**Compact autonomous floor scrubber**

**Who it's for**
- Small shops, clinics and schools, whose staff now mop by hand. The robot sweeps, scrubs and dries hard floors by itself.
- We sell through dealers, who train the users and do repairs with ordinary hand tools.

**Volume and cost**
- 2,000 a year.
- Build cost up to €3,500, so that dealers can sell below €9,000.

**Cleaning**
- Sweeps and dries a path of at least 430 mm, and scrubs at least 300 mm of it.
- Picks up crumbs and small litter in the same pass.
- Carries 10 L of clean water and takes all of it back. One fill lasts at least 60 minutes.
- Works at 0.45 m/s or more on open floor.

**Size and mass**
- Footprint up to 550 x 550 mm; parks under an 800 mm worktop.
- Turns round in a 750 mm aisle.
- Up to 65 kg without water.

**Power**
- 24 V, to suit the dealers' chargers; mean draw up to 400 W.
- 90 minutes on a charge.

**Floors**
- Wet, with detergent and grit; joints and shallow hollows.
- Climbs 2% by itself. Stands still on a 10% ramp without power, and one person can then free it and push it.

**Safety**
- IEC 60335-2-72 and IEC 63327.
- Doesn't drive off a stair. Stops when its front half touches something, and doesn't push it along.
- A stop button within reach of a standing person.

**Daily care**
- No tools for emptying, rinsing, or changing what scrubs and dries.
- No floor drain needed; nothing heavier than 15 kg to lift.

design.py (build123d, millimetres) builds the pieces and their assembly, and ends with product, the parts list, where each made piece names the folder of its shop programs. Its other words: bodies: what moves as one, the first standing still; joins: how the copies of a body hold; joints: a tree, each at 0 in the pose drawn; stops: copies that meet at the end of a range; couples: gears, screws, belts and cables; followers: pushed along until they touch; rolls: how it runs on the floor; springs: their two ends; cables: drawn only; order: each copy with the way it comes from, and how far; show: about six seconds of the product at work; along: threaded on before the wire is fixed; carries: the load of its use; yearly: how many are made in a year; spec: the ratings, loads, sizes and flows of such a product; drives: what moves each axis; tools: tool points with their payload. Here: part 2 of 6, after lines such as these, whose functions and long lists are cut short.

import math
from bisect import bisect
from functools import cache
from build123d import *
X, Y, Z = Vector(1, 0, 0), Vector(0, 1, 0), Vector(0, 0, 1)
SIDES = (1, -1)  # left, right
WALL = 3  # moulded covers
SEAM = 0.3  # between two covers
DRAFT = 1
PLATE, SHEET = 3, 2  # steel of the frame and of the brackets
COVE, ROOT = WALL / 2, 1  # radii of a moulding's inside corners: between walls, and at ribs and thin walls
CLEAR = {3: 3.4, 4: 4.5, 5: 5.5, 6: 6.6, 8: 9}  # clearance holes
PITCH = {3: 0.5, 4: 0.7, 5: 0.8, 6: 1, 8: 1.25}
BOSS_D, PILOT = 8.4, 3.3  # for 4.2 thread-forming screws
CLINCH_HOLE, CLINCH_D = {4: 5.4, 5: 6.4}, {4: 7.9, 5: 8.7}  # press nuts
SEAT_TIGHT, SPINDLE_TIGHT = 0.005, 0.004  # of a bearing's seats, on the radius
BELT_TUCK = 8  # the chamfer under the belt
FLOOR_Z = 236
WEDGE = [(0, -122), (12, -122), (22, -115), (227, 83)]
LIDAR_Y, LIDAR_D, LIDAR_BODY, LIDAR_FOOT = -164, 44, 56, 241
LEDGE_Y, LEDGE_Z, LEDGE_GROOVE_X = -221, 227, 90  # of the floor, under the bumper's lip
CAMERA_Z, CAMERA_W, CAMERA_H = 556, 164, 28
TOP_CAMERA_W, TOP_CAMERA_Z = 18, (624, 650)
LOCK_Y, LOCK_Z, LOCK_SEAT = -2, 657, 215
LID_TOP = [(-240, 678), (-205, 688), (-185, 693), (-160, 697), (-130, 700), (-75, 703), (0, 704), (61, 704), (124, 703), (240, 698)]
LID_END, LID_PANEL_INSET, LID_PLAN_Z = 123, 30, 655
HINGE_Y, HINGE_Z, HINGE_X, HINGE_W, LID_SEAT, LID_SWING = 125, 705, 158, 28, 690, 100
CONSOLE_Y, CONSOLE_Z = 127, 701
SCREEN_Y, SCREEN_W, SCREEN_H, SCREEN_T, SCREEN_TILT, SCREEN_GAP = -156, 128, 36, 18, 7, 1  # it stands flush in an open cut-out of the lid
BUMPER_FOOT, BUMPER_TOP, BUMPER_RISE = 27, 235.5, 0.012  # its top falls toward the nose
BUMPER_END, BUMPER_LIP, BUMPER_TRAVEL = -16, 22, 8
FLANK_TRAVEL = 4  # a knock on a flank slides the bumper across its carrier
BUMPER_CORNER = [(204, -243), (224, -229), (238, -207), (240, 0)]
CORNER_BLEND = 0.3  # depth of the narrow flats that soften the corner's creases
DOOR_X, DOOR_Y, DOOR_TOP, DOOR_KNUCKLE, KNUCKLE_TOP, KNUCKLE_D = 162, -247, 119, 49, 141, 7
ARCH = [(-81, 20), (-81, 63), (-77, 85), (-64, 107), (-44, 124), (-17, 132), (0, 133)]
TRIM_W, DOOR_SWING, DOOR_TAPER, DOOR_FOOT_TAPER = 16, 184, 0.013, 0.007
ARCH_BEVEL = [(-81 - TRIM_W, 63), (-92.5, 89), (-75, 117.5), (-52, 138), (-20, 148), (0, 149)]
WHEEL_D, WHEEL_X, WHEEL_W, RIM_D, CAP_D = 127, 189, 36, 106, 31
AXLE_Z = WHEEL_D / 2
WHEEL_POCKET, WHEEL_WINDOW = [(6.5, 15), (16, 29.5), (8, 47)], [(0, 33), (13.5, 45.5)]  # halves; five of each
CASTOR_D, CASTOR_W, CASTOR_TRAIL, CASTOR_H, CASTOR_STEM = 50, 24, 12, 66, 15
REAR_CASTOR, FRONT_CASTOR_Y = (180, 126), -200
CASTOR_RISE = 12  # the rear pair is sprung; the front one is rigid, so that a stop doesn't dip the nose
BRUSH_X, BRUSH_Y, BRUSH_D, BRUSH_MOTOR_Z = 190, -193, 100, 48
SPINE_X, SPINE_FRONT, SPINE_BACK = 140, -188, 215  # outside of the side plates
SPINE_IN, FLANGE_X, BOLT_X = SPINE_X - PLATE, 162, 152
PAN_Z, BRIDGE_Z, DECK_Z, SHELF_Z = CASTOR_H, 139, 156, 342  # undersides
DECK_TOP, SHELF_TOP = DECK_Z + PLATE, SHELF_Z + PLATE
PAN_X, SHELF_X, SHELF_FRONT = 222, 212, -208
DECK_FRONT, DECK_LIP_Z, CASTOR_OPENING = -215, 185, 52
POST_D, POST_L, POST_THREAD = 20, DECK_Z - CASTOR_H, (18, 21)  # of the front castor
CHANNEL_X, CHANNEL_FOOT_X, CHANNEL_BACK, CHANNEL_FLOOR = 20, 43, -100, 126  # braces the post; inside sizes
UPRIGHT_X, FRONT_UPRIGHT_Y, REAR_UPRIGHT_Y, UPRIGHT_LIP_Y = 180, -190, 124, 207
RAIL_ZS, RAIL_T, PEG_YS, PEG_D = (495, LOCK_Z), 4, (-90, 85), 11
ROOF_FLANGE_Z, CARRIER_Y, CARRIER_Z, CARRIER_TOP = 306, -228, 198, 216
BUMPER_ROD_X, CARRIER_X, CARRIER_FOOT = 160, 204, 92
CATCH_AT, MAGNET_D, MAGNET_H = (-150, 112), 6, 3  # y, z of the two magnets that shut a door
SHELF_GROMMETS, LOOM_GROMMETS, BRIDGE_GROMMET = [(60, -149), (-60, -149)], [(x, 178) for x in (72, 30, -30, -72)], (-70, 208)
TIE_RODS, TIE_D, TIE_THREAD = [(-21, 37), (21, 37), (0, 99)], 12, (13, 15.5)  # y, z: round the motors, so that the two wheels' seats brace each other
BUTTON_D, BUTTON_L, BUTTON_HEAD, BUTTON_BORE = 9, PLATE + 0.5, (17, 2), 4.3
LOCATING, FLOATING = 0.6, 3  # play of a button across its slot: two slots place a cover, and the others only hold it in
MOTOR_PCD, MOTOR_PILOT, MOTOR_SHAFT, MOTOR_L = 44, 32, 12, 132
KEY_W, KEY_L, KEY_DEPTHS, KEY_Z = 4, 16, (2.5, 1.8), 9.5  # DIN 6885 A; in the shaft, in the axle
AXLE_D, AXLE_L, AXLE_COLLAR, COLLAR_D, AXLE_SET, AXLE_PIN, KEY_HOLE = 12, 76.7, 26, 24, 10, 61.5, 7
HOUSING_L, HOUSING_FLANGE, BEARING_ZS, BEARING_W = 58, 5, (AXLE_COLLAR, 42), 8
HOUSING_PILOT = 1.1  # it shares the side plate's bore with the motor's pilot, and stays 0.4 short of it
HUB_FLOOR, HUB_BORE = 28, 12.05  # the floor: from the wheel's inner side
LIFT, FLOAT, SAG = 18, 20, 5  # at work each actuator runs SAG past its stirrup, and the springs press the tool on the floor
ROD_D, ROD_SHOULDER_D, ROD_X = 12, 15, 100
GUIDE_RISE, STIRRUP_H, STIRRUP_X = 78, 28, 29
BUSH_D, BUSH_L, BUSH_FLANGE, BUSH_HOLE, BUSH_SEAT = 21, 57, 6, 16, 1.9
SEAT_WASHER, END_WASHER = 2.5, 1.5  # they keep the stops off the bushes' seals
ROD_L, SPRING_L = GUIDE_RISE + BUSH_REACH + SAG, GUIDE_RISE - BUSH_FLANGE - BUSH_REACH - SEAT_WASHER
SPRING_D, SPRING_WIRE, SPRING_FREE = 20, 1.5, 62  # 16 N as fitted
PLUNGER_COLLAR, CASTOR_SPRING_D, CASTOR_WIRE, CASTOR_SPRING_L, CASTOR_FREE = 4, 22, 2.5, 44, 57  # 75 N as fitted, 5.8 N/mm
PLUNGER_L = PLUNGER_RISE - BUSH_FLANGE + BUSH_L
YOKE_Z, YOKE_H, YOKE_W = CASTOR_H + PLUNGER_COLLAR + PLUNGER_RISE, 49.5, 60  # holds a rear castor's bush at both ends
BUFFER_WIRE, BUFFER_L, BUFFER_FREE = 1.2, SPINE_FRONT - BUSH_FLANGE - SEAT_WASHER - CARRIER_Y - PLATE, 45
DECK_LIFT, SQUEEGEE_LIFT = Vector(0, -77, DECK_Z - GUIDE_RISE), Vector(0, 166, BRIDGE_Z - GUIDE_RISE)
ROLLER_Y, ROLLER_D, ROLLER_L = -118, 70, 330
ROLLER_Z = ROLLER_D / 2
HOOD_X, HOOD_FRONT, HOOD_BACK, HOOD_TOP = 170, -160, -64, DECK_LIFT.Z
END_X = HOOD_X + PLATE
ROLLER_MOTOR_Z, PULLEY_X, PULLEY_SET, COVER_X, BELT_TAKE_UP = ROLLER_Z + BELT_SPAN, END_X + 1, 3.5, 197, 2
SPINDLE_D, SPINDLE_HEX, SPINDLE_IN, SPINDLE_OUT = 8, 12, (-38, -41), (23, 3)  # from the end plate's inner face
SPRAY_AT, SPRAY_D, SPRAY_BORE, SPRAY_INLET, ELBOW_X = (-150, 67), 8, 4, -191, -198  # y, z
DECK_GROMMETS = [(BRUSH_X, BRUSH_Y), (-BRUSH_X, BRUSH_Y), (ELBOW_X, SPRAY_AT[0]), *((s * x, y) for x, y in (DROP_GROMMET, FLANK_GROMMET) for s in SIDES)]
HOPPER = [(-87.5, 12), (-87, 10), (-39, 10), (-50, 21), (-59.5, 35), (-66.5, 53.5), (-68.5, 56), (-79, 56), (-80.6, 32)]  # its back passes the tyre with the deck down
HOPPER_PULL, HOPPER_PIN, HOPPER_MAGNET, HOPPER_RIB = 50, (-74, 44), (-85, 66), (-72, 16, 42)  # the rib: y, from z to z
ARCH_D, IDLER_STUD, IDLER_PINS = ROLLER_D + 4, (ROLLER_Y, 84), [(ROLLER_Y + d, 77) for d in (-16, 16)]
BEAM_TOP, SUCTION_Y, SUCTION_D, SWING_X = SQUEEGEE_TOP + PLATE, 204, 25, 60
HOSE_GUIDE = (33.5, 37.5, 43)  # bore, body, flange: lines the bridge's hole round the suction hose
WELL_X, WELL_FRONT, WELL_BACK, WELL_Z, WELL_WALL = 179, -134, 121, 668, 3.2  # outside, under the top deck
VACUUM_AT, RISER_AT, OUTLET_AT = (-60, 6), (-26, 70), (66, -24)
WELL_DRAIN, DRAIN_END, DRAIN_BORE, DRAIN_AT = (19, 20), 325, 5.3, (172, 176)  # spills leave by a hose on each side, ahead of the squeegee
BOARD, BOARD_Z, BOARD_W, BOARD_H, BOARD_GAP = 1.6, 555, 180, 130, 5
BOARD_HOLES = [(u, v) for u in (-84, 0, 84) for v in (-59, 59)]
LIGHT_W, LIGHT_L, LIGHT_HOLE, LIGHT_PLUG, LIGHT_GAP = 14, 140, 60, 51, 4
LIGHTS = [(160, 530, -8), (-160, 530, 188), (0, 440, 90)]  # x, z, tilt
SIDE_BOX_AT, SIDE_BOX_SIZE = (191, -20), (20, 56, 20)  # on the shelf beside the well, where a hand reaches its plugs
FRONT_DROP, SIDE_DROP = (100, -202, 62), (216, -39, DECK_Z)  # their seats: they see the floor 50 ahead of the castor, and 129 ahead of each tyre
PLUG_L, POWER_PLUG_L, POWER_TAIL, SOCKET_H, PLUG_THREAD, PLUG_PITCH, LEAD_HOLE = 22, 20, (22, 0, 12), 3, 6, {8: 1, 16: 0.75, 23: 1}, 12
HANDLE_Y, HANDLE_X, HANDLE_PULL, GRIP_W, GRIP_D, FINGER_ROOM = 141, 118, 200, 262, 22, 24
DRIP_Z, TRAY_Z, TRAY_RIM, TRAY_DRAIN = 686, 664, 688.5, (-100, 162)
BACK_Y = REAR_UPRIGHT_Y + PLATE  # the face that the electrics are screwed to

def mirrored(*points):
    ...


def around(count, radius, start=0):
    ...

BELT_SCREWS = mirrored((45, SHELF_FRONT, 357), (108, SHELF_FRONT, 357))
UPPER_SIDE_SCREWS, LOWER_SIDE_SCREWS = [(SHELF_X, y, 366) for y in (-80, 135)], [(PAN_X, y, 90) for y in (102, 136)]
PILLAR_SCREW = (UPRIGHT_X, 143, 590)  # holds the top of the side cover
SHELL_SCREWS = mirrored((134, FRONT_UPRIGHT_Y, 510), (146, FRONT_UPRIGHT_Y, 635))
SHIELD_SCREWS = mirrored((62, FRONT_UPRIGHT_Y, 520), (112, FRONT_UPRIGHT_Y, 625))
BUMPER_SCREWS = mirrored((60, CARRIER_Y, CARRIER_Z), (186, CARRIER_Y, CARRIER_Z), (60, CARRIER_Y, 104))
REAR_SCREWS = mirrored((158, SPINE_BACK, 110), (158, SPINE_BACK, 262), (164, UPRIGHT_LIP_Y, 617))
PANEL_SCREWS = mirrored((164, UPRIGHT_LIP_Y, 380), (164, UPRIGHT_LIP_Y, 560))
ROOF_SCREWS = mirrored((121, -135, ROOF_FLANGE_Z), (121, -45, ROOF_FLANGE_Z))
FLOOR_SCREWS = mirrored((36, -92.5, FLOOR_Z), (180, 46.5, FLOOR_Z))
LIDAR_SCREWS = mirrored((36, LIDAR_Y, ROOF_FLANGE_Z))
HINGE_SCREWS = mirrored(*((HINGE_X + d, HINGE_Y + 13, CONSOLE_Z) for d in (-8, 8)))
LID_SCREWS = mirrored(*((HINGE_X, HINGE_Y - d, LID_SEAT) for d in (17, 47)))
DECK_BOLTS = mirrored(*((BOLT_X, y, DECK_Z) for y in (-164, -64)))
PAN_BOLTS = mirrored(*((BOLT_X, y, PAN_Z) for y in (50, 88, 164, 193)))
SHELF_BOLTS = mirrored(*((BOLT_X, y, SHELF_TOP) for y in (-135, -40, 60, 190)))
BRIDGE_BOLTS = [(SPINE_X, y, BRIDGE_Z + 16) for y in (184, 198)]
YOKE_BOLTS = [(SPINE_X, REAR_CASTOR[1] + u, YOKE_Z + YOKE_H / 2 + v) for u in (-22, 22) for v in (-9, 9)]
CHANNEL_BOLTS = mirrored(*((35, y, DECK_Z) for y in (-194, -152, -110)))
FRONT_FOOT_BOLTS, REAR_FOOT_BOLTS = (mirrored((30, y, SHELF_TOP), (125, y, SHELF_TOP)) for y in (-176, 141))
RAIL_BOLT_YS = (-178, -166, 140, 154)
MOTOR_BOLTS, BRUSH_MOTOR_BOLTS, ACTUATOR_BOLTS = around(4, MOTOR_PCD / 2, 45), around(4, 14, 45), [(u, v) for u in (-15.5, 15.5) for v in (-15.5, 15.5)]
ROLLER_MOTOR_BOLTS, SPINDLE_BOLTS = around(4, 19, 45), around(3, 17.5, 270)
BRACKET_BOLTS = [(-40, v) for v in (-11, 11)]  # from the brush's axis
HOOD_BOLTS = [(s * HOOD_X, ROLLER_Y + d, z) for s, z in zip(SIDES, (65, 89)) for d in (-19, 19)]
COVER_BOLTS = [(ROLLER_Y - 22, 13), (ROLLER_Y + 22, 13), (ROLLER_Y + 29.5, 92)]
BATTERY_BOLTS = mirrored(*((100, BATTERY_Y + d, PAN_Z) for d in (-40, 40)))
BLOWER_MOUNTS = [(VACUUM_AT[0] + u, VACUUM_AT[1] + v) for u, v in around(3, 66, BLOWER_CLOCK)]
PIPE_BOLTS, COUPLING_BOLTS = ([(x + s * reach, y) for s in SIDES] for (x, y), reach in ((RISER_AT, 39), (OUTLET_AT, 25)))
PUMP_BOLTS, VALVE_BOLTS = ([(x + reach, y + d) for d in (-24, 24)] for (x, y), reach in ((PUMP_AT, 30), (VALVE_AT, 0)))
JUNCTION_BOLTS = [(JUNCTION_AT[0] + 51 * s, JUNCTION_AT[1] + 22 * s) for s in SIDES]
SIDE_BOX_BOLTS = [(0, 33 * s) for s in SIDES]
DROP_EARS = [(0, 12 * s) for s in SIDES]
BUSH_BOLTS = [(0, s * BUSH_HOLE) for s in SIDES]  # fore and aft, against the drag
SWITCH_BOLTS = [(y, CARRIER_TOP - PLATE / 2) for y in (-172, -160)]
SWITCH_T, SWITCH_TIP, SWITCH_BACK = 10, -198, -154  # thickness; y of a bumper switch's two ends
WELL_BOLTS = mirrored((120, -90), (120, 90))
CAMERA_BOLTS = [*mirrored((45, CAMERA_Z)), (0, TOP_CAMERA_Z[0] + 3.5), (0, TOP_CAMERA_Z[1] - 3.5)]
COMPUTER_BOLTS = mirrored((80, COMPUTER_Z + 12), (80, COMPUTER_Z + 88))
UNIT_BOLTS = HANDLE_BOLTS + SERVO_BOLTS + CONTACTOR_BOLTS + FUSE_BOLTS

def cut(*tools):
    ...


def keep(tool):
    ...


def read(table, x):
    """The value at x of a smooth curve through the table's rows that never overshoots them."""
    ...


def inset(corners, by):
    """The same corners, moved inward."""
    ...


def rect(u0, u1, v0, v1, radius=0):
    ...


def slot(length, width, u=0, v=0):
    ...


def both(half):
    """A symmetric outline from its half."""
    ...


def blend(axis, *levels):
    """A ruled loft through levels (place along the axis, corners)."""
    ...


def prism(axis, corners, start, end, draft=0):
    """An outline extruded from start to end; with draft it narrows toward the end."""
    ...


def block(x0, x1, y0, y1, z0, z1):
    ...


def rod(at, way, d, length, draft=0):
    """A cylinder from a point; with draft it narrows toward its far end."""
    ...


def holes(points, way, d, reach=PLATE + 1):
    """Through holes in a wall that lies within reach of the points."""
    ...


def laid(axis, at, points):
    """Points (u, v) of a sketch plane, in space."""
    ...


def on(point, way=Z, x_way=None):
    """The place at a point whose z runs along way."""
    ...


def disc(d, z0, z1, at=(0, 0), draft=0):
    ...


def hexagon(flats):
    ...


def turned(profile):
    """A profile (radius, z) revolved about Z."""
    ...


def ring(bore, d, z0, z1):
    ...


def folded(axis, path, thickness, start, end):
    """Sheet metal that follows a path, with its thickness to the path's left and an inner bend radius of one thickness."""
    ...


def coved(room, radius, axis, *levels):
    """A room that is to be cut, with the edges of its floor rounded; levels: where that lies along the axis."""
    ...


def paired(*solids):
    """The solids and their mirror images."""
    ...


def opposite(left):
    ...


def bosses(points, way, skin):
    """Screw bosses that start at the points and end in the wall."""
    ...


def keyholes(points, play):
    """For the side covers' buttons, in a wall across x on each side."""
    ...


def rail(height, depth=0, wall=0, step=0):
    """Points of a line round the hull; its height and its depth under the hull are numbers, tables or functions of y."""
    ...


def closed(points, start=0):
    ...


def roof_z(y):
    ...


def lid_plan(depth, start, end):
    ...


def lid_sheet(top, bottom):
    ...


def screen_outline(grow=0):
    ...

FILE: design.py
def screen_place():
    """The touchscreen's back."""
    return Pos(0, SCREEN_Y, read(LID_TOP, SCREEN_Y)) * Rot(SCREEN_TILT, 0, 0) * Pos(0, 0, -SCREEN_T)


def make_lid():
    with BuildPart() as part:
        add(lid_sheet(0, -4.2))
        keep(lid_plan(LID_PANEL_INSET - 6, 660, 730))
        cut(lid_sheet(5, -2.43) - lid_plan(LID_PANEL_INSET + SEAM, 660, 730), prism("x", [(LID_END - 0.3, 710), (LID_END + 0.1, 690), (200, 690), (200, 710)], -250, 250))  # leaves a flange that is bonded under the rim
        cut(Pos(0, SCREEN_Y, 0) * prism("z", screen_outline(SCREEN_GAP), 688, 704, -DRAFT))
        cut(*paired(prism("z", rect(HINGE_X - HINGE_W / 2 - 1, HINGE_X + HINGE_W / 2 + 1, HINGE_Y - 5.5, 140), 695, 710, -DRAFT)))
        for p in LID_SCREWS:
            height = read(LID_TOP, p[1]) - p[2]
            add(rod(p, Z, BOSS_D, height - 1.5, -DRAFT))
            cut(rod(Vector(p) - Z, Z, PILOT + 0.1, height - 1.2, 0.6))
    return part.part


# ---------------------------------------------------------------- lidar slot

def wedge(grow=0):
    x, y = WEDGE[-1]
    return inset(both([*WEDGE, (x + 41, y + 40), (x + 41, 200)]), -grow)


def make_slot_roof():
    sheet = prism("x", [(y, roof_z(y) + lift) for y, lift in ((-250, 0), (100, 0), (100, WALL), (-250, WALL))], -250, 250)
    rim = Solid.extrude(Face(closed([Vector(p.X, p.Y, 200) for p in rail(roof_z, BELT_TUCK + WALL + 1.6)])), Z * 120)
    walls = prism("z", wedge(), FLOOR_Z, 300, -DRAFT) & prism("x", [(-200, 200), (100, 200), (100, roof_z(100) + 1), (-200, roof_z(-200) + 1)], -300, 300)
    with BuildPart() as part:
        add([sheet, walls])
        cut(prism("z", wedge(-WALL + 0.1), FLOOR_Z - 5, 300, -DRAFT))
        keep(rim)
        cut(prism("x", [(WEDGE[-1][1] - 2.5, 200), (200, 200), (200, 320), (WEDGE[-1][1] - 0.5, 320)], -250, 250))
        cut(prism("z", rect(-LIDAR_BODY / 2 - 0.5, LIDAR_BODY / 2 + 0.5, LIDAR_Y - LIDAR_BODY / 2 - 0.5, LIDAR_Y + LIDAR_BODY / 2 + 0.5, 5), 280, 300))
        add([rod(p, Z, BOSS_D + 0.4, 13, DRAFT) for p in FLOOR_SCREWS])
        cut(*(rod(Vector(p) - Z, Z, PILOT + 0.1, 15, 0.6) for p in FLOOR_SCREWS))
        for p in ROOF_SCREWS + LIDAR_SCREWS:
            depth = p[2] - roof_z(p[1])
            add(rod(p, -Z, BOSS_D, depth - 1.5, -DRAFT))
            cut(rod(Vector(p) + Z, -Z, PILOT + 0.1, depth - 1.5, 0.6))
    return part.part


def make_slot_floor():
    corner = inset(both(BUMPER_CORNER), BUMPER_LIP + 1.5)
    front, side = [(x - FLANK_TRAVEL, y + BUMPER_TRAVEL) for x, y in corner[:3]], corner[3][0] - FLANK_TRAVEL
    nose, (x, y) = both([*front, (side, -2)]), front[0]
    ledge = [(LEDGE_Y - 1, LEDGE_Z - WALL), (y + 1, LEDGE_Z - WALL), (y + 1, FLOOR_Z - WALL), (y, FLOOR_Z - WALL), (y - 0.2, LEDGE_Z), (LEDGE_Y - 1, LEDGE_Z)]
    with BuildPart() as part:
        add(prism("z", both([*front, (side, -2), (225.5, -2), (225.5, WEDGE[-1][1] - 3), (202, WEDGE[-1][1] - 3), (10, -102)]), FLOOR_Z - WALL, FLOOR_Z))
        add(prism("z", inset(nose, 0.3), FLOOR_Z - WALL, FLOOR_Z - 12, DRAFT))  # skirt behind the bumper's lip
        add(prism("x", ledge, -x, x) & prism("z", both([(x - 8, LEDGE_Y), (x - 1, y + 2)]), FLOOR_Z, LEDGE_Z - WALL - 1, DRAFT))
        cut(*paired(prism("z", rect(LEDGE_GROOVE_X - 2, LEDGE_GROOVE_X + 2, LEDGE_Y - 1, y - 1), LEDGE_Z - 1, LEDGE_Z)))
        cut(disc(7, LEDGE_Z - 1, LEDGE_Z, (0, (LEDGE_Y + y) / 2)))
        cut(prism("z", inset(both([*front, (side, 20)]), 2.6), FLOOR_Z - WALL, FLOOR_Z - 13, -DRAFT))
        holes(FLOOR_SCREWS, Z, CLEAR[4])
    return part.part


# ---------------------------------------------------------------- bumper

def bumper_section(z, depth=0, side_depth=None):
    """The bumper's plan at a height, with its sunk middle, its two ribs and their grooves."""
    line = lambda a, b, z0, z1: a + (b - a) * (z - z0) / (z1 - z0)
    sunk, groove = min(max(line(0, 1, 138, 150), 0), 1), min(max(line(0, 1, 44, 55), 0), 1)
    rib, groove_in, groove_out = line(104, 122, 138, 211), line(118, 136, 45, 211), line(148, 158, 55, 211)
    half = [(rib - 4 - 22 * sunk, -247 + 5 * sunk), (rib, -246.5), (groove_in, -246.2), (groove_out - 6, -245.8 + 3 * groove), (groove_out, -245.5), *BUMPER_CORNER]
    side_depth = depth if side_depth is None else side_depth
    corners = inset(both([(0, -246), *BUMPER_CORNER[:-1], (BUMPER_CORNER[-1][0], 10)]), depth)[1:4]
    points = [(x, y + depth) for x, y in half[:5]] + [(x - (side_depth - depth) * share, y) for (x, y), share in zip(corners, (0, 0.5, 1))] + [(half[-1][0] - side_depth, half[-1][1])]
    return both(points)


@cache
def bumper_body(wall=0):
    def section(z, depth=0, side_depth=None, lean=0):
        return Wire.make_polygon([(x, y, z + lean * y) for x, y in bumper_section(min(z, 211), depth, side_depth)])
    radius = BUMPER_LIP - wall
    body = [section(z, wall) for z in (BUMPER_FOOT - 10, 44, 55, 138, 150)]
    round_top = [section(BUMPER_TOP - BUMPER_LIP + radius * math.sin(t), BUMPER_LIP - radius * math.cos(t), wall + side, BUMPER_RISE) for t, side in ((math.radians(a), s) for a, s in ((0, 0), (20, 0.1), (40, 0.6), (60, 4), (82, 10)))]
    faces = Shell.make_loft([*body, round_top[0]], ruled=True).faces() + Shell.make_loft(round_top).faces()
    return Solid(Shell([Face(body[0]), *faces, Face(round_top[-1])])).fix()


def corner_pad(wall=0):
    """The raised pad round the lower left corner."""
    (x0, y0), (x1, y1), (x2, y2), _ = BUMPER_CORNER
    pad = lambda rise, front, side: [(front - 5, -243.4 + wall), (front, -244.6 - rise + wall), (x0 + rise * 0.4 - wall * 0.3, y0 - rise + wall), (x1 + (rise - wall) * 0.75, y1 - (rise - wall) * 0.7), (x2 + rise - wall, y2 - (rise - wall) * 0.3),
                                     (x2 + 0.3 + rise - wall, side), (x2 + 0.2 - wall - 0.4, side + 5), (190, side + 5), (front - 5, -200)]
    return blend("z", (BUMPER_FOOT - 10, pad(2.2, 176, -172)), (137, pad(2.2, 178, -180)), (149, pad(-0.5, 193, -195)))


def crease_blends():
    """What is taken off the upright creases of the left corner, above its pad."""
    corners = [Vector(p) for p in (bumper_section(BUMPER_TOP)[4], *BUMPER_CORNER)]
    outward = [((b - a).normalized() + (b - c).normalized()).normalized() for a, b, c in zip(corners, corners[1:3], corners[2:])]
    return [on(p + Z * 140, way, Z) * block(0, BUMPER_TOP - 140, -6, 6, -CORNER_BLEND, 2) for p, way in zip(corners[1:], outward)]


@cache
def bumper_shell():
    with BuildPart() as part:
        add([bumper_body() - paired(*crease_blends()), *paired(corner_pad())])
        cut(bumper_body(WALL), block(-260, 260, BUMPER_END, 20, 0, 250), block(-260, 260, -260, 20, 0, BUMPER_FOOT))
        cut(prism("z", inset(both([*BUMPER_CORNER[:-1], (BUMPER_CORNER[-1][0], 40)]), BUMPER_LIP), 215, 250))
        cut(prism("x", [ARCH[0], ARCH[1:], (20, 133), (20, 20)], -260, 260))
    return part.part


def knuckle(z0, z1):
    """A knuckle of the door's hinge, on the bumper."""
    r = KNUCKLE_D / 2
    plan = [(DOOR_X - r - 0.1, DOOR_Y + 3.4), (DOOR_X - r + 0.1, DOOR_Y - r, r - 0.2), (DOOR_X + r - 0.1, DOOR_Y - r, r - 0.2), (DOOR_X + r + 0.1, DOOR_Y + 3.4)]
    return prism("z", plan, z0, z1) & prism("x", [(-240, z0 + 0.1), (-252, z0 + 0.3), (-252, z1 - 0.3), (-240, z1 - 0.1)], 150, 170)


def door_region(grow):
    side = [(-260, 0), (0, 0), *((y, DOOR_TOP + 0.7 + grow - DOOR_TAPER * (y - DOOR_Y)) for y in (0, -260))]  # tapered
    front = [(DOOR_X + 5.3, -10), (270, -10), (270, 200), (DOOR_X - 4.3, 200), (DOOR_X - 4.3, DOOR_KNUCKLE + SEAM + 0.25), (DOOR_X + 5.3, DOOR_KNUCKLE + SEAM + 0.1)]
    return prism("x", side, 0, 260) & prism("y", inset(front, -grow), -270, 10)


def make_bumper(drilled=True):
    (y, z), behind = CATCH_AT, -WALL - 2 * MAGNET_H
    ledge = door_plane() * prism("z", [(-235, DOOR_TOP - 4), (y + 15, DOOR_TOP - 4), (y + 15, DOOR_TOP + 2.2), (-235, DOOR_TOP + 3.5)], behind - 5, 0)
    keeper = door_plane() * blend("x", *((y + 15 * s, rect(z - 6.3 - 0.3 * s, DOOR_TOP + 1, behind - 4 - 0.3 * s, behind)) for s in SIDES))
    with BuildPart() as part:
        add([bumper_shell(), *paired(ledge & bumper_body(WALL / 2))])
        cut(*paired(door_region(SEAM)))
        add(paired(keeper))  # carries the door's second magnet, and takes a knock on the door into the bumper
        add(paired(knuckle(BUMPER_FOOT, DOOR_KNUCKLE), knuckle(DOOR_TOP + 1.3, KNUCKLE_TOP)))
        cut(*paired(prism("z", [(241, -30), (238.3, BUMPER_END + 1), (245, BUMPER_END + 1)], 100, 250)))
        cut(*paired(blend("x", (237.6, [[(0.9 * y, 0.9 * z + 7) for y, z in ARCH[2:]], (0, 85)]), (239.8, [ARCH_BEVEL[1:], (0, 85)]), (245, [ARCH_BEVEL[1:], (0, 85)]))))
        bosses([Vector(p) - Y * END_WASHER for p in BUMPER_SCREWS], -Y, bumper_body())
        if drilled:
            cut(*paired(disc(3, BUMPER_FOOT - 1, KNUCKLE_TOP + 1, (DOOR_X, DOOR_Y))))
    return part.part


@cache
def make_left_door(drilled=True):
    with BuildPart() as part:
        add(bumper_shell() & block(DOOR_X, 260, -260, 0, 0, 130))
        add(disc(KNUCKLE_D, DOOR_KNUCKLE, DOOR_TOP + 5, (DOOR_X, DOOR_Y)))
        keep(door_region(0))
        split(bisect_by=Plane((*BUMPER_CORNER[1], BUMPER_FOOT + 0.1), z_dir=(DOOR_FOOT_TAPER, -DOOR_FOOT_TAPER, 1)))  # the foot rises from the corner
        cut(corner_pad(WALL))
        if drilled:
            cut(rod((DOOR_X, DOOR_Y, DOOR_KNUCKLE), Z, 3.2, 12), rod((DOOR_X, DOOR_Y, DOOR_TOP + 1), -Z, 3.2, 12))
    return part.part


def make_right_door(drilled=True):
    return opposite(make_left_door(drilled))


def door_plane():
    """The outside of the left door, with y and z as its axes."""
    (x0, y0), (x1, y1) = BUMPER_CORNER[-2:]
    return Plane((x1, y1, 0), (x1 - x0, y1 - y0, 0), (y1 - y0, x0 - x1, 0))


@cache
def make_left_trim():
    with BuildPart() as part:
        add(door_plane() * prism("z", [(-81, BUMPER_FOOT + 2), ARCH[1:4], ARCH_BEVEL[2::-1], (-81 - TRIM_W, BUMPER_FOOT + 2)], 0, 1.5))
    return part.part


def make_right_trim():
    return opposite(make_left_trim())


# ---------------------------------------------------------------- frame

def make_left_plate():
    bend, inner = 2 * PLATE, SPINE_IN
    foot, beam, top, arm, back = PAN_Z + PLATE, DECK_TOP, SHELF_Z, ROOF_FLANGE_Z, SPINE_BACK
    side = [(SPINE_FRONT + bend, beam + bend), (-34, beam + bend, 6), (-34, 27, 12), (30, 27, 9), (30, foot + bend, 3), (back - bend, foot + bend), (back - bend, top - bend),
            (-150, top - bend), (-150, arm + bend), (36, arm + bend, 12), (36, FLOOR_Z - WALL, 3), (SPINE_FRONT + bend, FLOOR_Z - WALL)]
    with BuildPart() as part:
        add(prism("x", side, inner, SPINE_X))
        add(folded("y", [(inner, beam + 10), (inner, beam), (FLANGE_X, beam)], PLATE, -178, -50))
        add([folded("y", [(inner, foot + 10), (inner, foot), (FLANGE_X, foot)], PLATE, *span) for span in ((38, REAR_CASTOR[1] - 28), (REAR_CASTOR[1] + 28, 205))])
        add(folded("y", [(FLANGE_X, top), (inner, top), (inner, top - 10)], PLATE, -148, 205))
        add(folded("y", [(112, arm), (SPINE_X, arm), (SPINE_X, arm + 10)], PLATE, -148, -32))
        add(folded("z", [(inner, SPINE_FRONT + 10), (inner, SPINE_FRONT), (178, SPINE_FRONT)], PLATE, 171, 227))
        add(folded("z", [(172, back), (inner, back), (inner, back - 10)], PLATE, 84, 330))
        cut(prism("x", slot(92, 34, -101, 196), inner - 1, SPINE_X + 1), prism("x", rect(66, 150, 185, 262, 15), inner - 1, SPINE_X + 1))
        holes([(inner, 0, AXLE_Z)], X, MOTOR_PILOT + 0.2)
        holes([(inner, u, AXLE_Z + v) for u, v in MOTOR_BOLTS], X, CLEAR[5])
        holes(laid("x", inner, TIE_RODS), X, CLEAR[5])
        holes(BRIDGE_BOLTS, X, CLEAR[5])
        holes(YOKE_BOLTS, X, 5)
        holes(laid("x", inner, SWITCH_BOLTS), X, 3)
        holes(PAN_BOLTS + SHELF_BOLTS, Z, CLEAR[5], 2 * PLATE + 1)
        holes(DECK_BOLTS, Z, CLINCH_HOLE[5], 2 * PLATE + 1)
        holes(ROOF_SCREWS, Z, CLEAR[4])
        holes([(BUMPER_ROD_X, SPINE_FRONT, CARRIER_Z)], Y, BUSH_D + 0.3)
        holes([(BUMPER_ROD_X, SPINE_FRONT, CARRIER_Z + s * BUSH_HOLE) for s in SIDES], Y, 4)
        holes(REAR_SCREWS[:2], Y, CLINCH_HOLE[4])
    return part.part


def make_right_plate():
    return opposite(make_left_plate())


def make_tie_rod():
    with BuildPart() as part:
        add(turned([(0, 0), (TIE_D / 2 - 0.5, 0), (TIE_D / 2, 0.5), (TIE_D / 2, 2 * SPINE_IN - 0.5), (TIE_D / 2 - 0.5, 2 * SPINE_IN), (0, 2 * SPINE_IN)]))
        end_thread((0, 0, 0), Z, 5, TIE_THREAD)
        end_thread((0, 0, 2 * SPINE_IN), -Z, 5, TIE_THREAD)
    return part.part


def guide_holes(*places):
    holes(places, Z, BUSH_D + 0.3)
    holes([Vector(p) + Vector(bolt) for p in places for bolt in BUSH_BOLTS], Z, 4)


def lift_holes(lift):
    at = lift + Z * GUIDE_RISE
    guide_holes(at + X * ROD_X, at - X * ROD_X)
    holes([at], Z, 22.4)
    holes([at + Vector(p) for p in ACTUATOR_BOLTS], Z, CLEAR[3])


def drop_bolts(seat):
    return [Vector(p) + Vector(ear) for p in mirrored(seat) for ear in DROP_EARS]


def make_front_deck():
    lip, wing = SPINE_IN - 4, SIDE_DROP[1] + 19
    with BuildPart() as part:
        add(prism("z", both([(SPINE_IN, DECK_FRONT + 2 * PLATE), (SPINE_IN, DECK_FRONT, 2), (202, DECK_FRONT, 6), (214, -200, 6), (224, -80, 6), (224, wing, 6), (200, wing, 6), (190, -44, 6), (80, -44, 6), (80, 4, 6)]), DECK_Z, DECK_TOP))
        add(folded("x", [(DECK_FRONT, DECK_LIP_Z), (DECK_FRONT, DECK_Z), (DECK_FRONT + 10, DECK_Z)], PLATE, -lip, lip))  # carries the front castor to the side plates
        lift_holes(DECK_LIFT)
        holes([(0, FRONT_CASTOR_Y, DECK_Z)], Z, 8.5)
        holes(CHANNEL_BOLTS, Z, 5)
        holes(DECK_BOLTS, Z, CLEAR[5])
        holes(laid("z", DECK_Z, mirrored(*((BRUSH_X + u, BRUSH_Y + v) for u, v in BRACKET_BOLTS))), Z, 4)
        holes(laid("z", DECK_Z, PUMP_BOLTS + VALVE_BOLTS + JUNCTION_BOLTS), Z, 3)
        holes(drop_bolts(SIDE_DROP), Z, CLEAR[3])
        holes(laid("z", DECK_Z, DECK_GROMMETS), Z, 16)
    return part.part


def make_castor_channel():
    with BuildPart() as part:
        add(folded("y", both([(CHANNEL_X, CHANNEL_FLOOR), (CHANNEL_X, DECK_Z), (CHANNEL_FOOT_X, DECK_Z)][::-1]), PLATE, DECK_FRONT - 1, CHANNEL_BACK))
        holes([(0, FRONT_CASTOR_Y, CHANNEL_FLOOR)], Z, POST_D + 0.3)
        holes(CHANNEL_BOLTS, Z, CLEAR[5])
    return part.part


TOMMY_D, TOMMY_Z = 6, 32


def make_castor_post():
    r = POST_D / 2
    with BuildPart() as part:
        add(turned([(0, 0), (r - 0.5, 0), (r, 0.5), (r, POST_L - 0.5), (r - 0.5, POST_L), (0, POST_L)]))
        end_thread((0, 0, 0), Z, 8, POST_THREAD)
        end_thread((0, 0, POST_L), -Z, 8, POST_THREAD)
        holes([(0, 0, TOMMY_Z)], X, TOMMY_D, POST_D)  # a bar holds it while it is tightened
    return part.part

def make_castor_yoke():
    """The left one."""
    (x, y), top = REAR_CASTOR, YOKE_Z + YOKE_H
    with BuildPart() as part:
        add(folded("y", [(x + 17, top), (SPINE_X, top), (SPINE_X, YOKE_Z), (x + 17, YOKE_Z)], PLATE, y - YOKE_W / 2, y + YOKE_W / 2))
        guide_holes((x, y, YOKE_Z))
        holes([(x, y, top)], Z, BUSH_D + 0.3)
        holes(YOKE_BOLTS, X, CLEAR[5])
    return part.part


def make_rear_pan():
    edge = PAN_X - 2 * PLATE
    with BuildPart() as part:
        add(prism("z", both([(183, 32, 4), (183, 72, 6), (edge, 72), (edge, 168), (178, 206, 6), (120, 206, 4), (120, 146, 8)]), PAN_Z, PAN_Z + PLATE))
        add(paired(folded("y", [(edge - 5, PAN_Z), (PAN_X, PAN_Z), (PAN_X, 106)], PLATE, 88, 165)))
        holes(PAN_BOLTS, Z, 5)
        holes(BATTERY_BOLTS, Z, CLEAR[5])
        holes(laid("z", PAN_Z, mirrored(DRAIN_AT)), Z, 16)
        holes(laid("z", PAN_Z, mirrored(REAR_CASTOR)), Z, CASTOR_OPENING)
        keyholes(LOWER_SIDE_SCREWS, FLOATING)
    return part.part


def make_castor_guard():
    with BuildPart() as part:
        add(prism("x", rect(92, 150, 41, 100, 3), 0, SHEET))
        holes([(0, y, z) for _, y, z in LOWER_SIDE_SCREWS], X, CLEAR[4])
    return part.part


def make_bridge():
    edge, back = SPINE_IN - 2 * PLATE, 233
    with BuildPart() as part:
        add(prism("z", rect(-edge, edge, 144, back - 2 * PLATE), BRIDGE_Z, BRIDGE_Z + PLATE))
        add(paired(folded("y", [(edge - 5, BRIDGE_Z), (SPINE_IN, BRIDGE_Z), (SPINE_IN, BRIDGE_Z + 26)], PLATE, 150, 208)))
        add(folded("x", [(back - 10, BRIDGE_Z), (back, BRIDGE_Z), (back, BRIDGE_Z + 23)], PLATE, -125, 125))
        lift_holes(SQUEEGEE_LIFT)
        holes([(0, SUCTION_Y, BRIDGE_Z)], Z, HOSE_GUIDE[1] - 0.06)  # the ring is pressed in
        holes([(*BRIDGE_GROMMET, BRIDGE_Z)], Z, 16)
        holes(mirrored(*BRIDGE_BOLTS), X, CLINCH_HOLE[5], 2 * PLATE + 1)
    return part.part


def make_shelf():
    edge, front, rim = SHELF_X - 2 * PLATE, SHELF_FRONT + 2 * PLATE, 368
    flat = lambda points: laid("z", SHELF_Z, points)
    with BuildPart() as part:
        add(prism("z", both([(176, front), (edge, -165), (edge, 180), (186, 203, 4)]), SHELF_Z, SHELF_TOP))
        add(paired(folded("y", [(edge - 5, SHELF_Z), (SHELF_X, SHELF_Z), (SHELF_X, rim + 15)], PLATE, -155, 170)))
        add(folded("x", [(SHELF_FRONT, rim), (SHELF_FRONT, SHELF_Z), (front + 5, SHELF_Z)], PLATE, -160, 160))
        holes(BELT_SCREWS, Y, CLEAR[4])
        keyholes(UPPER_SIDE_SCREWS, LOCATING)
        holes(SHELF_BOLTS + FRONT_FOOT_BOLTS + REAR_FOOT_BOLTS, Z, 5)
        holes(flat(PIPE_BOLTS + BLOWER_MOUNTS), Z, 4)
        holes(flat(COUPLING_BOLTS + WELL_BOLTS + mirrored(*((SIDE_BOX_AT[0] + u, SIDE_BOX_AT[1] + v) for u, v in SIDE_BOX_BOLTS))), Z, 3)
        holes(flat(p[:2] for p in ROOF_SCREWS), Z, 12)  # for the driver
        holes(flat(SHELF_GROMMETS + [RISER_AT]), Z, 25)
        holes(flat(LOOM_GROMMETS), Z, 32)
        holes(flat([WELL_DRAIN, (-DRAIN_AT[0], DRAIN_AT[1])]), Z, 16)
        holes(flat([VACUUM_AT]), Z, 36)
        holes(flat([OUTLET_AT]), Z, 14)
    return part.part


def light_place(x, z, tilt):
    return on((x, FRONT_UPRIGHT_Y - LIGHT_GAP, z), -Y, X) * Rot(0, 0, tilt)


def light_holes():
    return [(light_place(*light) * Pos(0, s * LIGHT_HOLE)).position for light in LIGHTS for s in SIDES]


def light_lead(light):
    """From a light's plug to its hole in the upright."""
    place = light_place(*light)
    plug, aside = ((place * Pos(u, LIGHT_PLUG, BOARD + rise)).position for u, rise in ((0, 2), (-22, 5)))
    return [plug, aside] if light[0] else [plug, aside, aside - X * 82]


def light_lead_holes():
    return [(p.X, FRONT_UPRIGHT_Y, p.Z) for *_, p in map(light_lead, LIGHTS)]


def board_place():
    return on((0, BACK_Y + BOARD_GAP, BOARD_Z), Y, -X)


def board_holes():
    return [(board_place() * Pos(*p)).position for p in BOARD_HOLES]


def rail_holes():
    holes([(s * UPRIGHT_X, y, z) for s in SIDES for y in RAIL_BOLT_YS for z in RAIL_ZS], X, CLEAR[4])


def make_front_upright():
    y, edge, foot, top = FRONT_UPRIGHT_Y, UPRIGHT_X - 2 * SHEET, SHELF_TOP + 2 * SHEET, WELL_Z - 3
    with BuildPart() as part:
        add(prism("y", rect(-edge, edge, foot, top), y, y + SHEET))
        add(paired(folded("z", [(edge - 5, y), (UPRIGHT_X, y), (UPRIGHT_X, -158)], SHEET, foot + 4, top)))
        add(folded("x", [(y, foot + 5), (y, SHELF_TOP), (-167, SHELF_TOP)], SHEET, -edge + 4, edge - 4))
        holes(FRONT_FOOT_BOLTS, Z, CLEAR[5])
        holes(SHELL_SCREWS + SHIELD_SCREWS + laid("y", y, COMPUTER_BOLTS), Y, CLEAR[4])
        holes(laid("y", y, CAMERA_BOLTS), Y, CLEAR[3])
        holes([p + Y * LIGHT_GAP for p in light_holes()], Y, 4.2)
        holes([(0, y, CAMERA_Z), *light_lead_holes()], Y, LEAD_HOLE)  # the leads pass with their plugs
        holes([(0, y, sum(TOP_CAMERA_Z) / 2)], Y, LEAD_HOLE - 1)
        rail_holes()
    return part.part


def make_rear_upright():
    y, edge, foot, tab = REAR_UPRIGHT_Y, UPRIGHT_X - 2 * PLATE, SHELF_TOP + 2 * PLATE, CONSOLE_Z - WALL
    beside = GRIP_W / 2 + 7  # the handle's tray
    with BuildPart() as part:
        add(prism("y", both([(edge, foot), (edge, tab - 2 * PLATE), (beside, tab - 2 * PLATE), (beside, TRAY_Z - 3, 3)]), y, BACK_Y))
        add(paired(folded("z", [(edge - 5, y), (UPRIGHT_X, y), (UPRIGHT_X, UPRIGHT_LIP_Y), (150, UPRIGHT_LIP_Y)], PLATE, foot + 4, WELL_Z - 1)))
        add(folded("x", [(y, foot + 5), (y, SHELF_TOP), (151, SHELF_TOP)], PLATE, -edge + 4, edge - 4))
        add(paired(folded("x", [(148, tab), (y, tab), (y, tab - 10)], PLATE, beside, edge)))  # bear the lid's hinges
        holes(REAR_FOOT_BOLTS, Z, CLEAR[5])
        holes([(x, v, tab) for x, v, _ in HINGE_SCREWS], Z, CLINCH_HOLE[4])
        holes(REAR_SCREWS + PANEL_SCREWS, Y, CLINCH_HOLE[4])
        holes(laid("y", y, UNIT_BOLTS), Y, 4)
        holes([p - Y * BOARD_GAP for p in board_holes()], Y, 4.2)
        keyholes([PILLAR_SCREW], FLOATING)
        rail_holes()
    return part.part


def make_rail():
    with BuildPart() as part:
        add(prism("x", rect(RAIL_BOLT_YS[0] - 7, RAIL_BOLT_YS[-1] + 7, -10, 10, 3), 0, RAIL_T))
        holes([(0, y, 0) for y in (*RAIL_BOLT_YS, LOCK_Y)], X, 4, RAIL_T + 1)
        holes([(0, y, 0) for y in PEG_YS], X, PEG_D + 0.6, RAIL_T + 1)
    return part.part


def flank_switch_place(side):
    """On the carrier's face, with its plunger on the bumper's lower boss."""
    x, _, z = BUMPER_SCREWS[2]
    return Pos(side * (x + BOSS_D / 2 + 0.05), CARRIER_Y - SWITCH_T / 2, z) * Rot(0, 0, -90 * side) * Pos(0, -SWITCH_TIP, -SWITCH_BOLTS[0][1])


def flank_bolts():
    return [(flank_switch_place(s) * Pos(0, *p)).position for s in SIDES for p in SWITCH_BOLTS]


def make_bumper_carrier():
    x, y, z = FRONT_DROP
    with BuildPart() as part:
        add(prism("y", rect(-CARRIER_X, CARRIER_X, CARRIER_FOOT, CARRIER_TOP - 2 * PLATE, 3), CARRIER_Y, CARRIER_Y + PLATE))
        cut(*(prism("y", rect(u - half, u + half, 120, 180, 10), CARRIER_Y - 1, CARRIER_Y + PLATE + 1) for u, half in ((-102, 24), (0, 58), (102, 24))))
        add(folded("x", [(SWITCH_TIP, CARRIER_TOP), (CARRIER_Y, CARRIER_TOP), (CARRIER_Y, CARRIER_TOP - 10)], PLATE, -SPINE_IN + 2, SPINE_IN - 2))
        add(paired(folded("x", [(CARRIER_Y, CARRIER_FOOT + 5), (CARRIER_Y, z), (y + 18, z)], PLATE, x - 12, x + 12)))  # hold the drop sensors low, so that they see under the bumper
        for u, _, v in BUMPER_SCREWS:  # the outer pair guides and stops the bumper
            play, overrun = (LOCATING, 0) if abs(u) > BUMPER_ROD_X else (FLOATING, FLOATING)
            cut(prism("y", slot(BUTTON_D + 2 * FLANK_TRAVEL + overrun, BUTTON_D + play, u, v), CARRIER_Y - 1, CARRIER_Y + PLATE + 1))
        holes(mirrored((BUMPER_ROD_X, CARRIER_Y, CARRIER_Z)), Y, CLEAR[5])
        holes(flank_bolts(), Y, 3, 3 * PLATE)
        holes(drop_bolts(FRONT_DROP), Z, CLEAR[3])
    return part.part


BUTTON_H = BUTTON_L + BUTTON_HEAD[1]
BUTTON = [(BUTTON_D / 2 - 0.3, 0), (BUTTON_D / 2, 0.3), (BUTTON_D / 2, BUTTON_L), (BUTTON_HEAD[0] / 2 - 0.6, BUTTON_L), (BUTTON_HEAD[0] / 2, BUTTON_L + 0.6), (BUTTON_HEAD[0] / 2, BUTTON_H - 0.6), (BUTTON_HEAD[0] / 2 - 0.6, BUTTON_H)]


def make_cover_button():
    with BuildPart() as part:
        add(turned([*BUTTON, (BUTTON_BORE / 2, BUTTON_H), (BUTTON_BORE / 2, 0)]))
    return part.part


def make_brush_bracket():
    """About the side brush's axis."""
    seat = BRUSH_MOTOR_Z - PLATE
    with BuildPart() as part:
        add(folded("y", [(21, BRUSH_MOTOR_Z), (-24, BRUSH_MOTOR_Z), (-24, DECK_Z), (-50, DECK_Z)], PLATE, -20, 20))
        holes([(0, 0, seat)], Z, 18.3)
        holes(laid("z", seat, BRUSH_MOTOR_BOLTS), Z, CLEAR[3])
        holes(laid("z", DECK_Z, BRACKET_BOLTS), Z, CLEAR[4])
    return part.part


# ---------------------------------------------------------------- wheel and axle

HOUSING_OUTSIDE = [(17, HOUSING_L), (17.5, HOUSING_L - 0.5), (17.5, HOUSING_FLANGE), (27.5, HOUSING_FLANGE), (28, HOUSING_FLANGE - 0.5), (28, 0), (MOTOR_PILOT / 2, 0), (MOTOR_PILOT / 2, 0.3 - HOUSING_PILOT), (MOTOR_PILOT / 2 - 0.3, -HOUSING_PILOT)]
HOUSING_BORE = [(14.5, -HOUSING_PILOT), (14.5, BEARING_ZS[0] - 2), (14 - SEAT_TIGHT, BEARING_ZS[0] - 1), (14 - SEAT_TIGHT, BEARING_ZS[1] + BEARING_W), (11, BEARING_ZS[1] + BEARING_W), (11, HOUSING_L - 0.6), (11.4, HOUSING_L)]  # K7 for 6001 bearings; 12 x 22 seal
AXLE = [(5.5, AXLE_L), (AXLE_D / 2 + SEAT_TIGHT, AXLE_L - 1), (AXLE_D / 2 + SEAT_TIGHT, AXLE_COLLAR), (8, AXLE_COLLAR), (8, AXLE_COLLAR - 1), (COLLAR_D / 2, AXLE_COLLAR - 4), (COLLAR_D / 2, 1.5), (COLLAR_D / 2 - 0.5, 1)]  # k6
AXLE_SOCKET, KEY_RELIEF, END_THREAD = 19.5, (18.5, 5), (10, 12.5)  # depth; z and size of the hole that the keyway runs out into; the M5 end threads: tapped, drilled


def end_thread(at, way, d=5, depths=END_THREAD):
    """A blind tapped hole with its drill's point."""
    core, (tapped, drilled) = (d - PITCH[d]) / 2, depths
    cut(on(at, way) * turned([(0, 0), (d / 2, 0), (d / 2, tapped), (core, tapped), (core, drilled), (0, drilled + 0.6 * core)]))


def make_axle_housing():
    with BuildPart() as part:
        add(turned(HOUSING_OUTSIDE + HOUSING_BORE))
        holes(laid("z", 0, MOTOR_BOLTS), Z, CLEAR[5], HOUSING_FLANGE + 1)
        cut(rod((0, 0, AXLE_SET), Y, KEY_HOLE, 20))  # for the set screw and its key
    return part.part


def make_axle():
    with BuildPart() as part:
        add(turned([(0, AXLE_L), *AXLE, (MOTOR_SHAFT / 2 + 0.4, 1), (MOTOR_SHAFT / 2, 1.4), (MOTOR_SHAFT / 2, AXLE_SOCKET + 1), (0, AXLE_SOCKET + 4.5)]))
        cut(block(0, MOTOR_SHAFT / 2 + KEY_DEPTHS[1], -KEY_W / 2, KEY_W / 2, 0, KEY_RELIEF[0]), rod((0, 0, KEY_RELIEF[0]), X, KEY_RELIEF[1], COLLAR_D))
        end_thread((0, 0, AXLE_L), -Z)
        cut(rod((0, 0, AXLE_SET), Y, 6, COLLAR_D), rod((-8, 0, AXLE_PIN), X, 4, 16))
    return part.part


SPACER = (AXLE_D + 0.2, 16, BEARING_ZS[1] - BEARING_ZS[0] - BEARING_W)  # bore, outside, length


def make_bearing_spacer():
    with BuildPart() as part:
        add(ring(*SPACER[:2], 0, SPACER[2]))
    return part.part


def make_wheel_hub(reamed=True):
    rim, face, floor, pin = RIM_D / 2, WHEEL_W - 2.5, HUB_FLOOR - 3.5, AXLE_PIN - WHEEL_X + SPINE_X
    pocket, window = both(WHEEL_POCKET), both(WHEEL_WINDOW)
    fifths = [Rot(0, 0, 72 * k) for k in range(5)]
    with BuildPart() as part:
        add(turned([(rim - 3.6, 0), (rim, 0), (rim - 0.4, WHEEL_W - 0.5), (rim - 4, WHEEL_W - 0.5), (rim - 5, face), (0, face), (0, face - 3.5), (rim - 4.2, face - 3.5)]))
        add([turn * prism("z", inset(pocket, -0.6), face - 2, floor - 0.5, 20) & disc(RIM_D - 4, 0, WHEEL_W) for turn in fifths])
        add([disc(CAP_D + 2, face - 1, floor, draft=DRAFT), disc(19, floor + 1, pin - 2.5, draft=0.6)])
        cut(*(turn * prism("z", inset(pocket, -0.5), face + 0.9, floor + 3, 28) - disc(CAP_D + 1, 0, WHEEL_W, draft=DRAFT) for turn in fifths))
        cut(*(turn * Rot(0, 0, 36) * prism("z", inset(window, -0.4), face + 0.9, face - 3.6, 24) for turn in fifths))
        add([prism("z", rect(-14.5, 14.5, s * 3.6 - 1.6, s * 3.6 + 1.6), floor + 0.5, pin - 2.4, 0.6) for s in SIDES])  # jaws for the drive pin
        cut(disc(27.1, face + 1, HUB_FLOOR, draft=0.6), disc(AXLE_D - 0.1, 0, WHEEL_W, draft=0.6), prism("z", rect(-16, 16, -2.1, 2.1), pin - 3, pin + 2, 0.6))
        if reamed:
            cut(disc(HUB_BORE, 0, WHEEL_W))
    return part.part


def make_tyre():
    rim, tread = RIM_D / 2 + 0.05, WHEEL_D / 2
    with BuildPart() as part:
        add(turned([(rim, 0), (tread, 0, 4), (tread, WHEEL_W, 4), (rim - 0.4, WHEEL_W)]))
    return part.part


def make_wheel_cap():
    r, seat = CAP_D / 2, WHEEL_W - 2.5
    with BuildPart() as part:
        add(turned([(0, seat + 3), (r, seat + 3, 1.5), (r, seat), (13.5, seat), (13.4, seat - 5), (11.6, seat - 5), (11.5, seat + 1.2), (0, seat + 1.2)]))
        add([disc(2, seat + 0.5, seat - 4.5, p, 2) for p in around(12, 12.95)])  # crush ribs, 0.3 proud of the hub's bore
    return part.part


# ---------------------------------------------------------------- guides

def shouldered(shoulder, length):
    """A guide rod's outline, from its thin end."""
    r, big = ROD_D / 2, ROD_SHOULDER_D / 2
    return [(r - 0.5, length), (r - 0.01, length - 1), (r - 0.01, shoulder), (big - 0.5, shoulder), (big, shoulder - 0.5)]


GUIDE_ROD = [*shouldered(SPRING_L - FLOAT, ROD_L), (7.5, 0.5), (7, 0)]
BUMPER_ROD = [*shouldered(BUFFER_L - BUMPER_TRAVEL, BUFFER_L + SEAT_WASHER + BUSH_L), (7.5, 0.5), (7, 0)]
PLUNGER = [*shouldered(CASTOR_SPRING_L - CASTOR_RISE, PLUNGER_L), (7.5, 0), (11.5, 0), (12, -0.5), (12, 0.5 - PLUNGER_COLLAR), (11.5, -PLUNGER_COLLAR)]
STEM_THREAD, RELIEF_D, RELIEF_W = (CASTOR_STEM + 2, CASTOR_STEM + 5), ROD_D - 0.6, 2


def guide(profile, foot_thread=(5, END_THREAD)):
    top, foot = profile[0][1], profile[-1][1]
    with BuildPart() as part:
        add(turned([(0, top), *profile, (0, foot)]))
        cut(ring(RELIEF_D, ROD_SHOULDER_D, profile[2][1], profile[2][1] + RELIEF_W))  # for the grinding wheel
        end_thread((0, 0, top), -Z)
        end_thread((0, 0, foot), Z, *foot_thread)
    return part.part


def make_guide_rod():
    return guide(GUIDE_ROD)


def make_bumper_rod():
    return guide(BUMPER_ROD)


def make_castor_plunger():
    return guide(PLUNGER, (8, STEM_THREAD))


def coil(wire, length, d=SPRING_D):
    """The room that a coil spring takes."""
    with BuildPart() as part:
        add(ring(d - 2 * wire, d, 0, length))
    return part.part


def make_lift_spring():
    return coil(SPRING_WIRE, SPRING_L)


def make_castor_spring():
    return coil(CASTOR_WIRE, CASTOR_SPRING_L, CASTOR_SPRING_D)


def make_bumper_spring():
    return coil(BUFFER_WIRE, BUFFER_L)


def make_stirrup():
    top = STIRRUP_H
    with BuildPart() as part:
        add(folded("y", [(-38, 0), (-14, 0), (-14, top), (14, top), (14, 0), (38, 0)], SHEET, -9, 9))
        holes([(0, 0, top)], Z, 6.5)
        holes(mirrored((STIRRUP_X, 0, 0)), Z, CLEAR[4])
    return part.part


def tool_holes(lift, stirrup_hole=4):
    holes([lift + X * s * ROD_X for s in SIDES], Z, CLEAR[5])
    holes([lift + X * s * STIRRUP_X for s in SIDES], Z, stirrup_hole)
    holes([lift], Z, 10)  # for the screw in the actuator's rod


# ---------------------------------------------------------------- brush deck

def make_hood():
    edge, front, back = HOOD_X - 2 * SHEET, HOOD_FRONT + 2 * SHEET, HOOD_BACK - 2 * SHEET
    with BuildPart() as part:
        add(prism("z", rect(-edge, edge, front, back), HOOD_TOP - SHEET, HOOD_TOP))
        add(folded("x", [(HOOD_BACK, 54), (HOOD_BACK, HOOD_TOP), (HOOD_FRONT, HOOD_TOP), (HOOD_FRONT, 42)], SHEET, -edge + 2, edge - 2))
        add(folded("y", [(HOOD_X, 58), (HOOD_X, HOOD_TOP), (edge - 5, HOOD_TOP)], SHEET, ROLLER_Y - 26, ROLLER_Y + 26))
        add(folded("y", [(-HOOD_X, 96), (-HOOD_X, HOOD_TOP - SHEET), (5 - edge, HOOD_TOP - SHEET)], SHEET, ROLLER_Y - 26, ROLLER_Y + 26))  # up, so that the brush draws out under it
        holes(HOOD_BOLTS, X, 4)
        tool_holes(DECK_LIFT)
    return part.part


def spindle_holes(x):
    holes([(x, ROLLER_Y, ROLLER_Z)], X, 15)
    holes([(x, ROLLER_Y + u, ROLLER_Z + v) for u, v in SPINDLE_BOLTS], X, CLEAR[3])


def end_plate(x, corners):
    add(prism("x", [(HOOD_FRONT, HOOD_TOP, 3), *corners, (ROLLER_Y - 27, HOOD_TOP, 3)], x, x + PLATE))
    holes(HOOD_BOLTS, X, CLEAR[4])
    holes(laid("x", x, [SPRAY_AT]), X, SPRAY_D + 0.2)


def make_drive_plate():
    top = ROLLER_MOTOR_Z + 27
    with BuildPart() as part:
        end_plate(HOOD_X, [(HOOD_FRONT, 36, 8), (-146, 7, 5), (-90, 7, 5), (-84, 30, 4), (HOOD_BACK, 34, 4), (HOOD_BACK, HOOD_TOP, 4), (-82, 98, 8), (ROLLER_Y + 27, top, 22), (ROLLER_Y - 27, top, 26)])
        spindle_holes(HOOD_X)
        for d, (u, v) in ((16.4, (0, 0)), *((CLEAR[4], p) for p in ROLLER_MOTOR_BOLTS)):  # the motor slides to tension the belt
            cut(prism("x", slot(d, d + 2 * BELT_TAKE_UP, ROLLER_Y + u, ROLLER_MOTOR_Z + v), HOOD_X, END_X))
        holes(laid("x", HOOD_X, COVER_BOLTS), X, 3)
        holes(laid("x", HOOD_X, [HOPPER_PIN]), X, 4)
    return part.part


def make_arch_plate():
    """The deck's right end: the roller and the hopper draw out through it."""
    (heel, z), (y, top) = HOPPER[2], HOPPER[7]
    back = [(y + 10, z - 0.5), (y + 10, z - 4, 1), (heel + 9, z - 4, 2), (heel + 9, z + 6, 6), (-50, 40, 10), (-54, 96, 8)]
    with BuildPart() as part:
        end_plate(-END_X, [(HOOD_FRONT, 48, 2), (y - 20, 48), (y - 20, top + 0.5), *inset(HOPPER, -0.5)[6:1:-1], *back, (ROLLER_Y - 27, 96, 5)])
        holes([(-END_X, ROLLER_Y, ROLLER_Z)], X, ARCH_D)
        holes(laid("x", -END_X, IDLER_PINS), X, 4)
        holes(laid("x", -END_X, [IDLER_STUD]), X, 5)
    return part.part


def make_idler_plate():
    """It hangs on two pins under one knurled nut, and passes the tyre and the water elbow."""
    y, z = IDLER_STUD
    head = [(y + 22, z - 1, 4), (y + 11, z - 1, 2), (y + 10, z + 11, 8), (y - 10, z + 11, 8), (y - 11, z - 1, 2), (y - 23, z - 1, 4)]
    with BuildPart() as part:
        add(prism("x", [(HOOD_FRONT, 56, 3), (HOOD_FRONT, 36, 8), (-146, 7, 5), (-90, 7, 4), (-83, 30, 10), (-82.5, 50, 10), *head, (y - 23, 58, 4)], -END_X - PLATE, -END_X))
        spindle_holes(-END_X)
        holes(laid("x", -END_X, IDLER_PINS), X, 4.2)
        holes(laid("x", -END_X, [IDLER_STUD]), X, CLEAR[5])
    return part.part


SPINDLE_SEAT = 14  # two 608 bearings
SPINDLE_HOUSING = [(13.5, -18), (14, -17.5), (14, -4), (21.5, -4), (22, -3.5), (22, 0)]
SPINDLE_BORE = [(11.4, 0), (11 - SEAT_TIGHT, -0.6), (11 - SEAT_TIGHT, -SPINDLE_SEAT), (7.5, -SPINDLE_SEAT), (7.5, -18)]
CLIP_D, CLIP_W = 6, 0.7
DIMPLE_D, DIMPLE_TIP, DIMPLE_Z = 4.2, 2, PULLEY_X + PULLEY_SET - HOOD_X  # seats the pulley's set screw


def make_spindle_housing():
    with BuildPart() as part:
        add(turned(SPINDLE_HOUSING + SPINDLE_BORE))
        holes(laid("z", 0, SPINDLE_BOLTS), Z, 3, 5)
    return part.part


def spindle_outline(end):
    r = SPINDLE_D / 2 + SPINDLE_TIGHT
    return [(r - 0.5, end), (r, end - 0.5), (r, -SPINDLE_SEAT), (5.75, -SPINDLE_SEAT), (5.75, -20), (7.5, -21.75)]


def spindle(start, end):
    with BuildPart() as part:
        add(turned([(0, end), *spindle_outline(end), (7.5, start + 2), (5.5, start), (0, start)]))
        keep(prism("z", hexagon(SPINDLE_HEX), start, end))
        cut(ring(CLIP_D, 10, 0, CLIP_W + 0.1))
    return part.part


def make_drive_spindle():
    r = DIMPLE_D / 2
    with BuildPart() as part:
        add(spindle(SPINDLE_IN[0], SPINDLE_OUT[0]))
        cut(on((0, DIMPLE_TIP, DIMPLE_Z), Y) * turned([(0, 0), (r, 0.6 * r), (r, SPINDLE_D), (0, SPINDLE_D)]))
    return part.part


def make_idler_spindle():
    return spindle(SPINDLE_IN[1], SPINDLE_OUT[1])


def make_belt_cover():
    low, high = ROLLER_Z - 28, ROLLER_MOTOR_Z + 27
    side = [(ROLLER_Y - 28.5, low, 27), (ROLLER_Y + 28.5, low, 27), (ROLLER_Y + 27, high, 26), (ROLLER_Y - 27, high, 26)]
    with BuildPart() as part:
        add(prism("x", side, END_X, COVER_X, 0.6))
        add([rod(p, X, 9, COVER_X - END_X - 3, 0.6) for p in laid("x", END_X, COVER_BOLTS)])
        cut(coved(prism("x", inset(side, 2), END_X, COVER_X - 2, 0.6), ROOT, Axis.X, COVER_X - 2))
        cut(*(rod(p, X, 3.8, COVER_X - END_X, 0.5) for p in laid("x", END_X, COVER_BOLTS)), *(rod(p, X, 6.2, 6, -DRAFT) for p in laid("x", COVER_X - 3, COVER_BOLTS)))
    return part.part


def hopper_plane():
    """Its z is the way that the tray opens."""
    a = math.radians(HOPPER_PULL)
    return Plane((0, -62, 22), X, (0, -math.sin(a), math.cos(a)))


HOPPER_ENDS, LIP_W = (-END_X - 2.4, HOOD_X - 3), 20  # inside, at the heel
LIP_ENDS = (HOPPER_ENDS[0] - 0.3, HOPPER_ENDS[1] + 0.3)


def hopper_span(grow):
    """The room between the tray's end walls."""
    return hopper_plane() * prism("z", rect(HOPPER_ENDS[0] - grow, HOPPER_ENDS[1] + grow, -80, 80), -27, 55, -0.5)
